**Router lift plate for trim routers**

**Who and why**
Small-shop woodworkers own a trim router but no router table. They need a plate that drops into a bench, carries the router's motor underneath, and lets them set the bit's height from above.

**Volume**
- 3,000 a year

**Must fit**
- Motor: round barrel, 64 to 65 mm, up to 2 kg, put in and taken out from below
- Bench: top up to 40 mm thick, with a rebate 241 × 201 mm, 5 mm deep, and a centred through-hole 130 × 110 mm; held by 4.5 mm countersunk wood screws
- Fence: two M6 bolts 215 mm apart; the bench has clear channels below them
- Crank: 5 mm hex tip, handle on a 95 mm radius

**Height setting**
- At least 50 mm of travel
- Settable to 0.1 mm, and stays there during cuts with no separate locking step
- At most 5 N at the handle with the motor fitted

**Work surface**
- Bits up to 32 mm with small work supported close to the bit; now and then bits up to 38 mm
- Nothing proud of the surface; no step deeper than 0.2 mm beside the bit
- Fence travel of at least 80 mm, with its distance from the bit readable in millimetres

**Loads**
- 50 N down on the lift, motor and cut together
- Sideways at the bit: 30 N in steady work, 100 N in a snatch
- 200 N from a hand leaning on the plate
- 50 N on the crank handle against either end of travel, without damage

**Size, mass, environment**
- At most 1.5 kg without motor
- Ships assembled in a carton 120 mm deep inside
- Fine wood dust; workpieces rub the surface daily
- Red metal finish that does not wear off like paint

## Design

**What the carton leaves for the lift**

The carton allows 120 mm from the work surface to the lowest point. Out of that come the plate, at least 50 mm of travel, the carriage that holds the motor, and whatever closes the bottom.

I hang four 8 mm rods under the plate, join them with a bottom ring, and slide a carriage on them. One 24 mm ball bush on each rod, set between two 8 mm rings, makes a carriage 31.6 mm high. The stack is 5 (plate) + 7 (screw head and its bearing) + 31.6 + 55.4 (travel) + 8 (bottom ring) + 1.6 (adjusting screw) = 108.6 mm. Two bushes in line on each rod would resist tilt better, but add 24 mm and reach 132.6 mm. The short carriage is a trade-off, and the check returns to it.

The rods stand on a 70 × 62 mm pattern, its centre shifted 4.5 mm from the motor's axis to make room for the lifting screw on one side. The rings are 115 mm discs with flats 89 mm apart, so they pass the bench hole with 6 mm to spare at the tightest side.

**An off-centre screw must not jam the carriage**

The motor fills the middle, so the screw stands 42 mm from its axis. A 50 N load then tilts the carriage with 50 × 0.042 = 2.1 N m. On plain bushes 24 mm long, friction of 0.15 would take 2 × 0.15 × 42/24, about half the load, and the carriage would follow the screw down in jerks. Ball bushes avoid that. They need hard, ground rods, so the rods are hard-chromed shafting with a 60 HRC skin. Felt washers, shut in behind a 0.8 mm lip at both ends of each bush, keep dust off the balls.

**A height that stays where it is set**

The screw is a bought M6 × 90 socket head screw. Its 5 mm socket takes the crank directly, and 1 mm a turn makes 0.1 mm a 36 degree turn. On a 5.35 mm pitch diameter the lead angle is 3.4 degrees, against a friction angle near 10, so the load cannot turn it. A three-start thread would be quicker, but at 10 degrees it could creep.

The screw must also have no end play. A fixed collar would need shimming to suit each set of parts. Instead, two small disc springs under the screw's tip push its head against a bronze bush in the plate with 119 N. That is over twice the 50 N working load, so the head stays seated. An M4 foot screw in the bottom ring sets the springs.

The springs also brake the screw: 119 × 0.15 × (3.9 + 1.6 mm) is about 0.1 N m. Lifting 50 N adds 0.03 N m, which makes about 1.4 N at the handle.

**Gripping 64 to 65 mm without moving the bushes**

The bore is 65.1 mm. A split ring pinched on to a 64 mm barrel would have to lose π × 1.1 = 3.5 mm of circumference, and would drag the bush seats with it. The bushes have only 0.04 mm of play.

So a curved 4 mm slot frees two spring fingers in each ring, and the body outside the slot carries the bushes. An M5 dog-point screw bends each finger on to the barrel and presses it against the far side of the bore. The fingers taper from about 5.9 mm at the root to 1.2 mm at the tip. Their tips are eased by 0.4 mm, so they touch about 30 degrees to each side, near the screws, and the barrel rests on three places.

At 1 N m a screw gives about 1/(0.2 × 0.005) = 1,000 N. On a 64 mm barrel I estimate 400 MPa in the fingers, still to be tested. 6061 yields near 276 MPa; 7075-T6, near 500 MPa, springs back. Clamping also spreads the rows of bushes by a few hundredths, so the seats are bored 0.03 mm closer together than the rods.

**A flat table round the bit**

The plate is 240 × 200 × 5 mm, to suit the rebate. With a hand on it over the 110 mm span of the bench hole, the 66 mm of full-thickness metal beside the bit recess sees 200 × 110/4 ÷ (66 × 25/6) = 20 MPa. 6061 is ample. In steel the plate alone would weigh 1.7 kg.

A single 44 mm hole would pass the large bits but leave small work unsupported. A removable 2 mm ring with a 36 mm bore lies in a recess 2.1 mm deep, 0.1 mm below the surface, held by two M3 screws. For bits over 32 mm a second ring, the same but for its 42 mm bore, comes loose in the carton; the model shows the first in place. With no ring in, those bits would stand in an open recess 2.1 mm deep, where work can catch and draw a hand into the bit. The second ring leaves 2 mm round a 38 mm bit, as the first does round a 32 mm one. The rod screws lie 0.3 mm under. Two 7 mm slots take the fence bolts, and engraved millimetre scales beside them start at the bit's axis.

**Making 3,000 a year**

Dyed anodising needs wrought alloy for an even red, which rules out die castings; the volume would hardly carry the dies either.

- **Plate:** milled from both sides of 5 mm plate, keeping the rolled faces.
- **Three rings:** milled from 8 mm 7075 plate. In the carriage's two, bore, bush seats and screw hole are cut in one set-up, because their spacing decides whether the carriage runs freely. Their fingers are freed last, while the ring is still stiff for everything else. The bottom ring's rod sockets and screw seat also share one set-up.
- **Rods:** sawn, faced, and tapped M5 in the soft core. Equal lengths keep the cage square.
- **Insert rings:** laser-cut sheet, countersunk and tumbled, one of each bore for every plate.
- **Thrust bush:** turned from phosphor bronze bar.

Ball bushes, felts, disc springs and all screws are bought.

**Order of assembly**

1. Start the foot screw in the bottom ring, lay in the disc springs, and stand the rods in their sockets.
2. Put felts in both carriage rings, press the bushes into the lower one, and press the upper one on.
3. Run the lead screw through and start the clamp screws.
4. Slide the carriage on to the rods, then add the plate with its thrust bush bonded in.
5. Tighten each set of four rod screws with the carriage run to that end, so that the bushes place the rods.
6. Fit the insert ring with the 36 mm bore.
7. Turn the foot screw a third of a turn past touching and secure it with thread locker.
8. Pack the insert ring with the 42 mm bore beside the lift.

**Check against the brief**

- **Travel, 50 mm:** met, 55.4 mm between stops.
- **Setting to 0.1 mm:** met, 36 degrees of crank.
- **Holding height:** missed. The screw cannot run back, but only the motor's weight closes the thread's backlash, estimated at up to 0.17 mm. A bit that pulls up harder than that weight can lift the motor by that much. A sprung second nut in the carriage must take up the backlash; its force has to be worked out, and it adds drag at the handle.
- **Handle force, 5 N:** met as drawn, about 1.4 N. The sprung nut may add 3.6 N at most.
- **Barrels of 64 to 65 mm:** they enter and the fingers reach them. Grip is to be tested; I estimate 160 N on a dry-screwed 64 mm barrel, against 50 N. Anything over 65.0 mm is not catered for.
- **Access from below:** met. The motor passes the bottom ring's 75 mm bore, and at the bottom of travel the upper clamp screws are 31 mm below a 40 mm bench.
- **Bench and crank:** met. The plate has 0.5 mm of room on each side of its rebate, its 5 mm holes, sunk to 10 mm, take the 4.5 mm wood screws, the lift 6 mm in the hole, and the crank's 5.8 mm corners pass a 6.5 mm bore.
- **50 N down on the lift:** to be tested. The screw's head stays seated, since 119 N holds it up, but the clamp's grip on the motor is only estimated.
- **Side load, 30 N:** to be tested; estimated at 0.6 of the bushes' 274 N rating.
- **Side load, 100 N:** missed. It may reach twice the 274 N rating and dent the rods slightly. This is the price of the short carriage. Rods and bushes must go up to the 10 mm size, which makes the carriage 5 mm longer, and stand about 3 mm further out on each side, since bushes 19 mm wide would leave only 0.8 mm of metal beside the curved slot; their load has to be worked out again.
- **Hand load, 200 N:** met, 20 MPa in the plate, and 200 × 4 ÷ (20 × 4/6) = 60 MPa if 20 mm of the insert ring's 4 mm lip takes it all, against 6061's 276 MPa.
- **50 N on the crank at the top stop:** met. The screw's head meets the ring right over its thread, so the thrust, 4,750/(0.63 + 0.63 mm) = 3.8 kN, bends neither cage nor ring. Were the rim under the head as thin all round as the 0.6 mm beside the slot, it would see 3,800 ÷ (π × 7.4 × 0.6) = 270 MPa. The thread's wedging adds 3,800 × tan 30° ÷ (2π × 6) = 58 MPa in the 1 mm wall, and 7075 yields near 500.
- **50 N on the crank at the bottom stop:** missed. 4,750 N mm/(0.63 + 0.58 mm) gives 3.9 kN, which bends the upper ring and yields the 1 mm wall between thread and slot and the plate round the crank hole. A slipping clutch between crank and screw must cap the torque; its setting has to be worked out, and it must fit the 6.4 mm that the longer carriage leaves in the carton. The model that follows still lacks this clutch, the sprung nut and the 10 mm rods, and all three hold up its release.
- **Bits:** met, with insert rings of 36 and 42 mm bore.
- **Surface:** not shown yet. Either insert ring lies 2.1 − 2 = 0.1 mm under the plate, so if sheet thickness and recess depth together stray by more than 0.1 mm, the ring stands proud or the step passes 0.2 mm. Their tolerances must be set to prevent that. Nothing else is proud.
- **Fence:** met, 92.5 mm of travel with scales.
- **Mass, 1.5 kg:** met. Plate 0.6, rings 0.3, rods 0.14 and the rest 0.1 make about 1.15 kg. The 10 mm rods add 0.1 and their bushes 0.06, which leaves 0.19 kg for the clutch and wider rings.
- **Carton, 120 mm:** met, 108.6 mm.
- **Finish:** dyed anodising; wear to be tested.

Three more weak spots remain. Cranking up against a jam can put about 5.5 kN (4,750/0.87 mm) on the bottom ring, which bends past 1.7 kN, so the clutch must slip below 1,700 × 0.87 mm = 1.5 N m. Nothing stops a user from tightening the clamp in an empty bore, where the fingers begin to yield at about 1 N m. A stop must end each clamp screw's travel just past its place on a 64 mm barrel; the model lacks it, and release waits for it too. Dust is to be tested: felts wipe the rods, but the lead screw is open and needs dry lubricant.

design.py (build123d, millimetres) builds the pieces and their assembly, and ends with product, the parts list, where each made piece names the folder of its shop programs. Its other words: bodies: what moves as one, the first standing still; joins: how the copies of a body hold; joints: a tree, each at 0 in the pose drawn; after: joints that move first; holds_by: the pair that keeps a setting, or hand, or load; flexible: thin and springy; stops: copies that meet at the end of a range; couples: gears, screws, belts and cables; order: each copy with the way it comes from, and how far; show: about six seconds of the product at work; stands: false if it is held, hung or bolted down; mounted: what a wall, door or bench holds; comes_out: pulls right out; carries: the load of its use; yearly: how many are made in a year; spec: the ratings, loads, sizes and flows of such a product.

FILE: design.py
"""Router table insert plate with a lift for 65 mm trim routers.

Pieces are drawn as in use: z runs up the motor's axis toward the work surface, and the
lead screw lies on the +y side."""
import math

from build123d import *


# Plate
PLATE_L, PLATE_W, PLATE_T = 240, 200, 5
PLATE_CORNER, PLATE_CHAMFER = 5, 0.8  # the chamfer runs round the rim and the slots
CHAMFER = 0.5  # bench holes and the rims of the rings
BREAK = 0.3  # other edges, and the mouths of seats and clamp holes
FENCE_X, FENCE_FROM, FENCE_TO, FENCE_SLOT = 107.5, -5.5, 87, 7  # slots for M6 fence bolts
BENCH_X, BENCH_Y, BENCH_D = 87.5, (62.5, -77), 5  # holes for the bench screws
BENCH_SINK = 10  # in the work surface
OPENING_D, RECESS_D, RECESS_DEPTH = 44, 63.6, 2.1  # stepped bit opening
SCALE_X, SCALE_CM, TICK_DEPTH = 102, 9, 0.15  # fence scales, read from the bit's axis
TICKS = [7, 3, 3, 3, 3, 5, 3, 3, 3, 3]  # lengths of the ticks in each centimetre

# Countersunk socket screws, DIN 7991
M5, M5_PITCH, M5_CLEAR, M5_SINK = 5, 0.8, 5.3, 10.6
TABLE_SINK = 11.2  # puts the M5 heads 0.3 under the work surface, and takes an ISO 10642 head as well
M3, M3_PITCH, M3_CLEAR, M3_SINK = 3, 0.5, 3.4, 6.6
ROD_SCREW, INSERT_SCREW = (M5, 10, 2.8, 3, 12), (M3, 6, 1.7, 2, 5)  # thread, head's diameter and height, key, length

# Insert ring, held in the recess by two screws. A second one, packed loose for bits over 32 mm, differs only in its 42 mm bore
INSERT_D, INSERT_BORE, INSERT_T, INSERT_SCREW_X = 63.2, 36, 2, 26.5

# Cage. The rods are cut from linear shafting, sold hard-chromed and ground to h6, with a skin of 60 HRC on a soft core
ROD_D, ROD_L = 8, 100
ROD_THREAD, ROD_DRILLED = 10, 12.5  # M5 in each end
SOCKET_D, SOCKET_FLOOR = 8.02, 3.5  # bored sockets place the rods in the plate and the bottom ring
ROD_PITCH_X, ROD_PITCH_Y = 70, 62
CAGE_Y = 4.5  # middle of the rods and of the rings' outline, from the motor's axis
RING_D, RING_FLATS, RING_T = 115, 89, 8
BOTTOM_BORE = 75

# Carriage
MOTOR_BORE = 65.1  # takes the 65 mm barrel of a trim router; the fingers close down to 64
SLOT_R, SLOT_Y, SLOT_W, SLOT_ANGLE = 42, -6, 4, 71  # curved slot that frees the two clamp fingers
FINGER_GAP = 12
EASE_D, EASE_Y = 60, 3  # eases the fingers' tips, so that each bears on the barrel beside its screw
SET_POINT = 0.12  # chamfer of a set screw's point, in diameters
CLAMP_X, CLAMP_SCREW_L, DOG_D, DOG_L = 20, 12, 3.5, 2.5  # M5 dog-point screws spring the fingers on to the barrel
CLAMP_SEAT_Y = 28.6  # flat spot face in the back of each finger, square to its screw
CLAMP_TORQUE = 1  # N m on each screw, with the motor in the bore
CLAMP_BACK = 5  # turns that the screws are backed off, as set
BUSH_D, BUSH_L, BUSH_PLAY = 15, 24, 0.04
BUSH_SPAN, BUSH_GROOVE, BUSH_ROOT, BUSH_SEAL_D = 17.5, 1.1, 14.3, 12.2
SEAT_D, SEAT_DEPTH = 14.96, 4.2  # each bush is pressed home on a shoulder, gripped only beyond its ball tracks
SEAT_DRAW = 0.03  # the rows of seats lie closer than the rods by what clamping the motor spreads them
WIPER_D, WIPER_T, WIPER_BORE = 13, 3, 7.9
LIP_BORE = 12  # a lip of the ring shuts the wiper in against the bush
CARRIAGE_DROP = 20  # from the plate to the upper ring, as set

# Drive
LEAD_Y, LEAD_D, LEAD_PITCH, LEAD_L = 42, 6, 1, 90
LEAD_HEAD_D, LEAD_HEAD_H, LEAD_KEY = 10, 6, 5  # the socket takes a 5 mm hex crank
LEAD_BANDS, LEAD_BAND_R = [1.2, 2.4], 0.25  # fine grooves round the head
LEAD_RUNOUT = 1.5  # plain shank under the head
LEAD_CLEAR = 6.4  # through the lower ring; only the upper one is tapped
RELIEF_MOUTH, RELIEF_DEPTH = 6.8, 2  # over the upper ring's thread: clears that shank and its fillet
THRUST_D, THRUST_T = 10, 1
THRUST_SEAT, THRUST_PLAY, THRUST_SHANK, THRUST_BORE = 8.5, 0.04, 4.5, 6.5  # lines the crank hole
PILOT_D, PILOT_DEPTH = 6.2, 4.5  # steadies the lead screw's tip and houses the disc springs
FOOT_D, FOOT_SCREW_L = 4, 6

# Brake: two disc springs on the foot screw hold the lead screw's head on the thrust bush with 119 N, so that it has
# no end play and drags with about 0.1 N m. The foot screw goes a third of a turn past touching
DISC_D, DISC_BORE, DISC_T, DISC_FREE, DISC_FITTED = 6, 3.2, 0.3, 0.45, 0.34

# Places that follow from the sizes; the plate's underside is z = 0
CORNERS = [(sx, sy) for sy in (1, -1) for sx in (1, -1)]
RODS = [(sx * ROD_PITCH_X / 2, CAGE_Y + sy * ROD_PITCH_Y / 2) for sx, sy in CORNERS]
SEATS = [(sx * ROD_PITCH_X / 2, CAGE_Y + sy * (ROD_PITCH_Y - SEAT_DRAW) / 2) for sx, sy in CORNERS]
BENCH_HOLES = [(side * BENCH_X, y) for y in BENCH_Y for side in (1, -1)]
INSERT_HOLES = [(side * INSERT_SCREW_X, 0) for side in (1, -1)]
FLAT_Y = CAGE_Y + RING_FLATS / 2
ROD_Z = PLATE_T - SOCKET_FLOOR - ROD_L
CARRIAGE_H = BUSH_L + 2 * (RING_T - SEAT_DEPTH)
UPPER_Z, LOWER_Z, BOTTOM_Z = -CARRIAGE_DROP, -CARRIAGE_DROP - CARRIAGE_H, ROD_Z - SOCKET_FLOOR
LIP_T = RING_T - SEAT_DEPTH - WIPER_T
LEAD_Z = -THRUST_T - LEAD_HEAD_H
DISC_Z = LEAD_Z - LEAD_L - DISC_FITTED  # where the two discs' rims meet
FOOT_Z = DISC_Z - DISC_FITTED + (DISC_BORE - FOOT_D) / 2 + SET_POINT * FOOT_D  # the point's chamfer centres the lower disc
INSERT_Z = PLATE_T - RECESS_DEPTH
RISE, FALL = LEAD_Z - UPPER_Z, LOWER_Z - BOTTOM_Z - RING_T
CLAMP_DEPTH = FLAT_Y - SLOT_Y - math.sqrt(SLOT_R**2 - CLAMP_X**2)  # from the flat to the middle of the slot

UP = (Align.CENTER, Align.CENTER, Align.MIN)
DOWN = (Align.CENTER, Align.CENTER, Align.MAX)


def rims(part):
    """The outer edges of a flat piece's two faces."""
    faces = part.faces().sort_by(Axis.Z)
    return faces[0].outer_wire().edges() + faces[-1].outer_wire().edges()


def new_rims(part):
    """The edges that the last cut left in a flat piece's two faces."""
    levels = part.edges(Select.LAST).filter_by(Plane.XY).group_by(Axis.Z)
    return levels[0] + levels[-1]


def underside(x, y):
    """A place on the face z = 0, looking out of the piece."""
    return Location((x, y, 0), (180, 0, 0))


def make_tick(length):
    with BuildPart() as tick:
        with BuildSketch(Plane.YZ):
            Polygon((-TICK_DEPTH, 0), (0, -TICK_DEPTH), (TICK_DEPTH, 0), align=None)
        extrude(amount=length / 2, both=True)
    return tick.part


def make_plate():
    ticks = [Pos(side * (SCALE_X - length / 2), y, PLATE_T) * make_tick(length)
             for y, length in enumerate(TICKS * SCALE_CM + TICKS[:1]) for side in (1, -1)]
    with BuildPart() as plate:
        with BuildSketch():
            RectangleRounded(PLATE_L, PLATE_W, PLATE_CORNER)
        extrude(amount=PLATE_T)
        chamfer(rims(plate), PLATE_CHAMFER)
        with BuildSketch():  # fence slots
            with Locations([(side * FENCE_X, (FENCE_FROM + FENCE_TO) / 2) for side in (1, -1)]):
                SlotCenterToCenter(FENCE_TO - FENCE_FROM, FENCE_SLOT, rotation=90)
        extrude(amount=PLATE_T, mode=Mode.SUBTRACT)
        chamfer(new_rims(plate), PLATE_CHAMFER)
        with Locations([underside(x, y) for x, y in BENCH_HOLES]):
            CounterSinkHole(BENCH_D / 2, BENCH_D / 2 + CHAMFER, counter_sink_angle=90)
        with Locations((0, 0, PLATE_T)):
            CounterBoreHole(OPENING_D / 2, RECESS_D / 2, RECESS_DEPTH)
            chamfer(new_rims(plate), BREAK)
            with Locations(BENCH_HOLES):
                CounterSinkHole(BENCH_D / 2, BENCH_SINK / 2, counter_sink_angle=90)
            with Locations(RODS):
                CounterSinkHole(M5_CLEAR / 2, TABLE_SINK / 2, counter_sink_angle=90)
            with Locations((0, LEAD_Y)):
                Hole(THRUST_SEAT / 2)
            with Locations(INSERT_HOLES):
                Hole(M3 / 2)
        with Locations([underside(x, y) for x, y in RODS]):
            CounterSinkHole(SOCKET_D / 2, SOCKET_D / 2 + BREAK, PLATE_T - SOCKET_FLOOR, 90)
        add(ticks, mode=Mode.SUBTRACT)
    return plate.part


def make_insert_ring():
    with BuildPart() as ring:
        Cylinder(INSERT_D / 2, INSERT_T, align=UP)
        Hole(INSERT_BORE / 2)
        with Locations([(x, y, INSERT_T) for x, y in INSERT_HOLES]):
            CounterSinkHole(M3_CLEAR / 2, M3_SINK / 2, counter_sink_angle=90)
    return ring.part


def make_ring_blank():
    """The disc with two flats that all three rings share."""
    with BuildPart() as blank:
        with BuildSketch():
            with Locations((0, CAGE_Y)):
                Circle(RING_D / 2)
                Rectangle(2 * RING_D, RING_FLATS, mode=Mode.INTERSECT)
        extrude(amount=RING_T)
        chamfer(rims(blank), CHAMFER)
    return blank.part


def make_bottom_ring():
    with BuildPart() as ring:
        add(make_ring_blank())
        Hole(BOTTOM_BORE / 2)
        chamfer(new_rims(ring), CHAMFER)
        with Locations([underside(x, y) for x, y in RODS]):
            CounterSinkHole(M5_CLEAR / 2, M5_SINK / 2, counter_sink_angle=90)
        with Locations([(x, y, RING_T) for x, y in RODS]):
            CounterSinkHole(SOCKET_D / 2, SOCKET_D / 2 + BREAK, RING_T - SOCKET_FLOOR, 90)
        with Locations((0, LEAD_Y, RING_T)):  # the lead screw's pilot over the foot screw's thread
            CounterBoreHole(FOOT_D / 2, PILOT_D / 2, PILOT_DEPTH)
    return ring.part


def make_clamp_ring():
    """What the carriage's two rings share. The bush seats open toward +z."""
    with BuildPart() as ring:
        add(make_ring_blank())
        Hole(MOTOR_BORE / 2)
        chamfer(new_rims(ring), BREAK)
        with BuildSketch():  # the slot and the gap that leave two fingers beside the bore
            with BuildLine():
                arc = CenterArc((0, SLOT_Y), SLOT_R, 90 - SLOT_ANGLE, 2 * SLOT_ANGLE)
            SlotArc(arc, SLOT_W)
            Rectangle(FINGER_GAP, SLOT_Y + SLOT_R, align=(Align.CENTER, Align.MIN))
            with Locations((0, EASE_Y)):
                Circle(EASE_D / 2)
        extrude(amount=RING_T, mode=Mode.SUBTRACT)
        with Locations([(x, y, RING_T) for x, y in SEATS]):
            CounterBoreHole(LIP_BORE / 2, WIPER_D / 2, SEAT_DEPTH + WIPER_T)
            CounterSinkHole(SEAT_D / 2, SEAT_D / 2 + BREAK, SEAT_DEPTH, 90)
        with Locations([Location((side * CLAMP_X, FLAT_Y, RING_T / 2), (-90, 0, 0)) for side in (1, -1)]):
            CounterSinkHole(M5 / 2, M5 / 2 + BREAK, CLAMP_DEPTH, 90)
            Hole((M5 - M5_PITCH) / 2, FLAT_Y - CLAMP_SEAT_Y)  # the tap drill goes on to spot-face the finger
    return ring.part


def make_carriage_ring():
    """The lower ring, which the lead screw passes freely."""
    with BuildPart() as ring:
        add(make_clamp_ring())
        with Locations((0, LEAD_Y)):
            Hole(LEAD_CLEAR / 2)
    return ring.part


def make_drive_ring():
    """The upper ring, the lead screw's nut: at the top of the stroke the head bears right over its thread."""
    with BuildPart() as ring:
        add(make_clamp_ring())
        with Locations(underside(0, LEAD_Y)):  # tapped M6
            Hole(LEAD_D / 2)
            CounterSinkHole(LEAD_CLEAR / 2, RELIEF_MOUTH / 2, RELIEF_DEPTH, 90)
    return ring.part


def make_guide_rod():
    with BuildPart() as rod:
        Cylinder(ROD_D / 2, ROD_L, align=UP)
        chamfer(rod.edges().filter_by(GeomType.CIRCLE), BREAK)
        with Locations(Pos(0, 0, ROD_L), underside(0, 0)):
            CounterBoreHole((M5 - M5_PITCH) / 2, M5 / 2, ROD_THREAD, ROD_DRILLED)
    return rod.part


def make_thrust_bush():
    """The flange lies under z = 0, between the plate and the lead screw's head."""
    with BuildPart() as bush:
        Cylinder((THRUST_SEAT - THRUST_PLAY) / 2, THRUST_SHANK, align=UP)
        chamfer(bush.edges().sort_by(Axis.Z)[-1], BREAK)
        Cylinder(THRUST_D / 2, THRUST_T, align=DOWN)
        Hole(THRUST_BORE / 2)
    return bush.part


def make_ball_bush():
    with BuildPart() as bush:
        Cylinder(BUSH_D / 2, BUSH_L, align=UP)
        chamfer(bush.edges().filter_by(GeomType.CIRCLE), BREAK)
        with Locations([(0, 0, (BUSH_L + side * (BUSH_SPAN - BUSH_GROOVE)) / 2) for side in (1, -1)]):
            Cylinder(BUSH_D, BUSH_GROOVE, mode=Mode.SUBTRACT)
            Cylinder(BUSH_ROOT / 2, BUSH_GROOVE)
        with Locations(Pos(0, 0, BUSH_L), underside(0, 0)):  # the end seals lie a little inside the shell
            CounterBoreHole((ROD_D + BUSH_PLAY) / 2, BUSH_SEAL_D / 2, CHAMFER)
    return bush.part


def make_wiper():
    with BuildPart() as wiper:
        Cylinder(WIPER_D / 2, WIPER_T, align=UP)
        Hole(WIPER_BORE / 2)
    return wiper.part


def make_disc_spring():
    """Drawn free, with its rim on z = 0."""
    rim, bore = DISC_D / 2, DISC_BORE / 2
    with BuildPart() as disc:
        with BuildSketch(Plane.XZ):
            Polygon((rim, 0), (rim, DISC_T), (bore, DISC_FREE), (bore, DISC_FREE - DISC_T), align=None)
        revolve(axis=Axis.Z)
    return disc.part


def make_socket(key, depth):
    """A hexagon socket, down from z = 0."""
    with BuildPart() as socket:
        with BuildSketch():
            RegularPolygon(key / 2, 6, major_radius=False)
        extrude(amount=-depth)
    return socket.part


def make_lead_screw():
    socket = make_socket(LEAD_KEY, 0.55 * LEAD_HEAD_H)
    with BuildPart() as screw:
        Cylinder(LEAD_HEAD_D / 2, LEAD_HEAD_H, align=UP)
        Cylinder(LEAD_D / 2, LEAD_L, align=DOWN)
        ends = screw.edges().filter_by(GeomType.CIRCLE).sort_by(Axis.Z)
        chamfer([ends[0], ends[-1]], CHAMFER)
        with Locations([(0, 0, z) for z in LEAD_BANDS]):
            Torus(LEAD_HEAD_D / 2, LEAD_BAND_R, mode=Mode.SUBTRACT)
        with Locations((0, 0, LEAD_HEAD_H)):
            add(socket, mode=Mode.SUBTRACT)
    return screw.part


def make_countersunk_screw(d, head_d, head_h, key, length):
    socket, cone = make_socket(key, 0.4 * d), (head_d - d) / 2
    with BuildPart() as screw:
        Cylinder(d / 2, length, align=DOWN)
        chamfer(screw.edges().sort_by(Axis.Z)[0], 0.1 * d)
        Cylinder(head_d / 2, head_h - cone, align=DOWN)
        with Locations((0, 0, -head_h)):
            Cone(d / 2, head_d / 2, cone, align=UP)
        add(socket, mode=Mode.SUBTRACT)
    return screw.part


def make_set_screw(d, length):
    socket = make_socket(d / 2, 0.6 * d)
    with BuildPart() as screw:
        Cylinder(d / 2, length, align=DOWN)
        chamfer(screw.edges().sort_by(Axis.Z)[0], SET_POINT * d)
        add(socket, mode=Mode.SUBTRACT)
    return screw.part


def make_clamp_screw():
    with BuildPart() as screw:
        add(make_set_screw(M5, CLAMP_SCREW_L - DOG_L))
        with Locations((0, 0, -CLAMP_SCREW_L)):
            Cylinder(DOG_D / 2, DOG_L, align=UP)
    return screw.part


POSE = Plane(origin=(0, 0, PLATE_W / 2), x_dir=(-1, 0, 0), z_dir=(0, 1, 0)).location
ABOVE, BELOW, FLAT_SIDE = [0, 1, 0], [0, -1, 0], [0, 0, 1]
OVER, ACROSS = (0, 180, 0), (-90, 0, 0)
CLAMPS = [(side * CLAMP_X, CLAMP_SEAT_Y + CLAMP_BACK * M5_PITCH + CLAMP_SCREW_L, z)
          for z in (LOWER_Z + RING_T / 2, UPPER_Z - RING_T / 2) for side in (1, -1)]


def at(x, y, z, turn=(0, 0, 0)):
    return POSE * Location((x, y, z), turn)


def point(x, y, z):
    return list(at(x, y, z).position)


def copies(name, first, last):
    return [f"{name}-{n}" for n in range(first, last + 1)]


def sunk(sink, d, head_d, head_h, *_):
    """How far a screw's head lies under the face of its countersink."""
    return (sink - d) / 2 - head_h


def countersunk(pitch, grams, d, head_d, head_h, key, length):
    return {"bought": f"countersunk socket screw DIN 7991 M{d}x{length}", "material": "stainless steel 304", "finish": "stainless steel", "grams": grams,
            "threads": [{"male": True, "d": d, "pitch": pitch, "from": [0, 0, -head_h], "to": [0, 0, -length]}]}


if __name__ == "__main__":
    rod, bush, wiper, disc = make_guide_rod(), make_ball_bush(), make_wiper(), make_disc_spring()
    rod_screw, insert_screw, clamp_screw = make_countersunk_screw(*ROD_SCREW), make_countersunk_screw(*INSERT_SCREW), make_clamp_screw()
    assembly = Compound(children=[
        at(0, 0, 0) * make_plate(),  # Plate-1
        at(0, 0, INSERT_Z) * make_insert_ring(),  # Insert ring-1
        *[at(x, y, INSERT_Z + INSERT_T - sunk(M3_SINK, *INSERT_SCREW)) * insert_screw for x, y in INSERT_HOLES],  # Insert screw
        at(0, LEAD_Y, 0) * make_thrust_bush(),  # Thrust bush-1
        *[at(x, y, ROD_Z) * rod for x, y in RODS],  # Guide rod
        at(0, 0, BOTTOM_Z) * make_bottom_ring(),  # Bottom ring-1
        *[at(x, y, BOTTOM_Z + sunk(M5_SINK, *ROD_SCREW), OVER) * rod_screw for x, y in RODS],  # Rod screw
        *[at(x, y, PLATE_T - sunk(TABLE_SINK, *ROD_SCREW)) * rod_screw for x, y in RODS],  # Rod screw
        at(0, LEAD_Y, LEAD_Z) * make_lead_screw(),  # Lead screw-1
        at(0, LEAD_Y, FOOT_Z - FOOT_SCREW_L, OVER) * make_set_screw(FOOT_D, FOOT_SCREW_L),  # Foot screw-1
        at(0, LEAD_Y, DISC_Z, OVER) * disc,  # Disc spring-1
        at(0, LEAD_Y, DISC_Z) * disc,  # Disc spring-2
        at(0, 0, LOWER_Z) * make_carriage_ring(),  # Carriage ring-1
        at(0, 0, UPPER_Z, OVER) * make_drive_ring(),  # Drive ring-1
        *[at(x, y, LOWER_Z + RING_T - SEAT_DEPTH) * bush for x, y in SEATS],  # Ball bush
        *[at(x, y, LOWER_Z + LIP_T) * wiper for x, y in SEATS],  # Wiper
        *[at(x, y, UPPER_Z - LIP_T, OVER) * wiper for x, y in SEATS],  # Wiper
        *[at(*place, ACROSS) * clamp_screw for place in CLAMPS],  # Clamp screw
    ])

RED = {"material": "aluminium 6061-T6", "finish": "#b01c2e anodised aluminium"}
RING_STOCK = {**RED, "material": "aluminium 7075-T6"}
TURN = 360 / LEAD_PITCH  # degrees of the crank for a millimetre of lift
CLAMP_IN = CLAMP_BACK * 360  # a clamp screw meets its finger
CLAMP_OUT = CLAMP_IN - 360 * math.ceil((FLAT_Y - CLAMP_SEAT_Y) / M5_PITCH)  # it is out of the ring
INSERT_OUT = -360 * (INSERT_SCREW[-1] + 2 * INSERT_T) / M3_PITCH  # an insert screw is out, and clear of the lifted ring
LOWER, UPPER = "Carriage ring-1", "Drive ring-1"
CLAMP_JOINTS, INSERT_JOINTS = [f"clamp {n}" for n in range(1, 5)], ["insert screw 1", "insert screw 2"]
CLAMP_THREADS = [{"male": False, "d": M5, "pitch": M5_PITCH, "from": [x, FLAT_Y, RING_T / 2], "to": [x, FLAT_Y - CLAMP_DEPTH, RING_T / 2]} for x in (CLAMP_X, -CLAMP_X)]

product = {
    "name": "Router table insert plate with lift",
    "yearly": 3000,

    "pieces": {
        "Plate": {"folder": "plate", **RED},
        "Insert ring": {"folder": "insert_ring", **RED},
        "Bottom ring": {"folder": "bottom_ring", **RING_STOCK},
        "Carriage ring": {"folder": "carriage_ring", **RING_STOCK, "threads": CLAMP_THREADS},
        "Drive ring": {"folder": "drive_ring", **RING_STOCK,
                       "threads": [{"male": False, "d": LEAD_D, "pitch": LEAD_PITCH, "from": [0, LEAD_Y, RING_T], "to": [0, LEAD_Y, RELIEF_DEPTH]}, *CLAMP_THREADS]},
        "Guide rod": {"folder": "guide_rod", "material": "hardened shaft steel", "finish": "ground steel"},
        "Thrust bush": {"folder": "thrust_bush", "material": "phosphor bronze", "finish": "phosphor bronze"},
        "Ball bush": {"bought": "linear ball bush 8 x 15 x 24, standard, 274 N", "material": "bearing steel", "finish": "ground steel", "grams": 16},
        "Wiper": {"bought": f"felt washer {ROD_D} x {WIPER_D} x {WIPER_T}", "material": "felt", "finish": "black felt", "grams": 0.1},
        "Lead screw": {"bought": f"socket head screw M6 x {LEAD_L}, fully threaded, class 12.9", "material": "alloy steel 42CrMo4", "finish": "blackened steel", "grams": 19,
                       "threads": [{"male": True, "d": LEAD_D, "pitch": LEAD_PITCH, "from": [0, 0, -LEAD_RUNOUT], "to": [0, 0, -LEAD_L]}]},
        "Foot screw": {"bought": f"ISO4026 M4x{FOOT_SCREW_L}", "finish": "blackened steel"},
        "Disc spring": {"bought": f"disc spring {DISC_D} x {DISC_BORE} x {DISC_T}, 119 N", "material": "spring steel", "finish": "blackened steel", "grams": 0.05, "flexible": True},
        "Clamp screw": {"bought": f"dog point set screw ISO 4028 M5x{CLAMP_SCREW_L}", "material": "steel, 45H", "finish": "blackened steel", "grams": 1.2,
                        "threads": [{"male": True, "d": M5, "pitch": M5_PITCH, "from": [0, 0, 0], "to": [0, 0, DOG_L - CLAMP_SCREW_L]}]},
        "Rod screw": countersunk(M5_PITCH, 2.2, *ROD_SCREW),
        "Insert screw": countersunk(M3_PITCH, 0.4, *INSERT_SCREW),
    },
    "bodies": {
        "frame": ["Plate-1"],
        "screw": ["Lead screw-1"],
        "insert": ["Insert ring-1"],
        "carriage": [LOWER, UPPER, *copies("Ball bush", 1, 4), *copies("Wiper", 1, 8)],
        **{f"clamp screw {n}": [f"Clamp screw-{n}"] for n in range(1, 5)},
        **{f"insert screw {n}": [f"Insert screw-{n}"] for n in (1, 2)},
    },
    "joins": [
        *[[bush, ring, "press"] for bush in copies("Ball bush", 1, 4) for ring in (LOWER, UPPER)],
        # Retaining compound
        ["Thrust bush-1", "Plate-1", "glue"],
        # Thread locker
        ["Foot screw-1", "Bottom ring-1", "glue"],
        *[[screw, rod, "glue"] for screw, rod in zip(copies("Rod screw", 1, 8), copies("Guide rod", 1, 4) * 2)],
    ],
    "joints": [
        {"name": "crank", "type": "hinge", "on": "frame", "moves": "screw", "at": point(0, LEAD_Y, LEAD_Z), "axis": BELOW, "range": [-FALL * TURN, RISE * TURN],
         "holds_by": ["Disc spring-2", "Lead screw-1"]},
        {"name": "lift", "type": "slide", "on": "frame", "moves": "carriage", "at": point(0, CAGE_Y, UPPER_Z), "axis": ABOVE, "range": [-FALL, RISE]},
        {"name": "insert", "type": "slide", "on": "frame", "moves": "insert", "at": point(0, 0, INSERT_Z), "axis": ABOVE, "range": [0, 2 * INSERT_T], "comes_out": True,
         "after": dict.fromkeys(INSERT_JOINTS, INSERT_OUT), "holds_by": ["Insert screw-1", "Insert ring-1"]},
        *[{"name": name, "type": "screw", "on": "frame", "moves": name, "at": point(x, y, INSERT_Z), "axis": BELOW, "pitch": M3_PITCH, "range": [INSERT_OUT, 0], "comes_out": True}
          for name, (x, y) in zip(INSERT_JOINTS, INSERT_HOLES)],
        # A clamp screw goes up to a turn further on the thinnest barrel, bending its finger until the motor stops it; here it ends where it meets the finger
        *[{"name": f"clamp {n}", "type": "screw", "on": "carriage", "moves": f"clamp screw {n}", "at": point(*place), "axis": [0, 0, -1], "pitch": M5_PITCH, "range": [CLAMP_OUT, CLAMP_IN], "comes_out": True}
          for n, place in enumerate(CLAMPS, 1)],
    ],
    "couples": [{"follows": "lift", "drive": "crank", "ratio": 1 / TURN, "between": [UPPER, "Lead screw-1"]}],
    "stops": [
        {"joint": "lift", "at": RISE, "between": [UPPER, "Lead screw-1"]},
        {"joint": "lift", "at": -FALL, "between": [LOWER, "Bottom ring-1"]},
        {"joint": "insert", "at": 0, "between": ["Insert ring-1", "Plate-1"]},
        *[{"joint": name, "at": 0, "between": [f"Insert screw-{n}", "Insert ring-1"]} for n, name in enumerate(INSERT_JOINTS, 1)],
        *[{"joint": f"clamp {n}", "at": CLAMP_IN, "between": [f"Clamp screw-{n}", ring]} for n, ring in enumerate([LOWER, LOWER, UPPER, UPPER], 1)],
    ],
    "order": [
        {"put": ["Bottom ring-1"]},
        {"put": ["Foot screw-1"], "from": BELOW, "travel": 15},  # only started; it is set last of all
        {"put": ["Disc spring-1"], "from": ABOVE, "travel": 10},
        {"put": ["Disc spring-2"], "from": ABOVE, "travel": 10},
        {"put": copies("Guide rod", 1, 4), "from": ABOVE, "travel": 20},
        {"group": "upper ring", "steps": [{"put": [UPPER]}, {"put": copies("Wiper", 5, 8), "from": BELOW, "travel": 15}]},
        {"group": "carriage", "steps": [
            {"put": [LOWER]},
            {"put": copies("Wiper", 1, 4), "from": ABOVE, "travel": 15},
            {"put": copies("Ball bush", 1, 4), "from": ABOVE, "travel": 20},
            {"put": ["@upper ring"], "from": ABOVE, "travel": 20},
            {"put": ["Lead screw-1"], "from": ABOVE, "travel": 90},
            {"put": copies("Clamp screw", 1, 4), "from": FLAT_SIDE, "travel": 30},
        ]},
        {"put": ["@carriage"], "from": ABOVE, "travel": 110},
        {"group": "top", "steps": [{"put": ["Plate-1"]}, {"put": ["Thrust bush-1"], "from": BELOW, "travel": 10}]},
        {"put": ["@top"], "from": ABOVE, "travel": 30},
        {"put": copies("Rod screw", 1, 4), "from": BELOW, "travel": 20},  # each four with the carriage run to their end
        {"put": copies("Rod screw", 5, 8), "from": ABOVE, "travel": 20},
        {"put": ["Insert ring-1"], "from": ABOVE, "travel": 10},
        {"put": copies("Insert screw", 1, 2), "from": ABOVE, "travel": 10},
    ],
    "show": [
        {"move": dict.fromkeys(CLAMP_JOINTS, CLAMP_IN), "seconds": 0.8},
        {"move": {"crank": -FALL * TURN}, "seconds": 2},
        {"move": {"crank": RISE * TURN}, "seconds": 2.4},
        {"move": {"crank": 0}, "seconds": 0.7},
        {"move": dict.fromkeys(CLAMP_JOINTS, 0), "seconds": 0.5},
    ],
    "stands": False,
    "mounted": ["Plate-1"],
    "carries": [{"on": [LOWER, UPPER], "newtons": 50, "way": BELOW}],  # a 2 kg motor and the thrust of the cut
    "spec": {
        "size": [PLATE_L, None, PLATE_W],
        "work": [{"drive": "crank", "by": "hand", "out": "lift", "travel": 51, "newtons": 50}],
        "loads": [
            {"on": UPPER, "newtons": 100, "way": [1, 0, 0]},  # feed force on the bit, which reaches both rings through the motor
            {"on": "Plate-1", "newtons": 200, "way": BELOW},  # a hand leaning on the table
            {"joint": "crank", "newton_metres": 4.75},  # 50 N on a 95 mm crank, against a stop
            *[{"joint": name, "newton_metres": CLAMP_TORQUE} for name in CLAMP_JOINTS],
        ],
    },
}
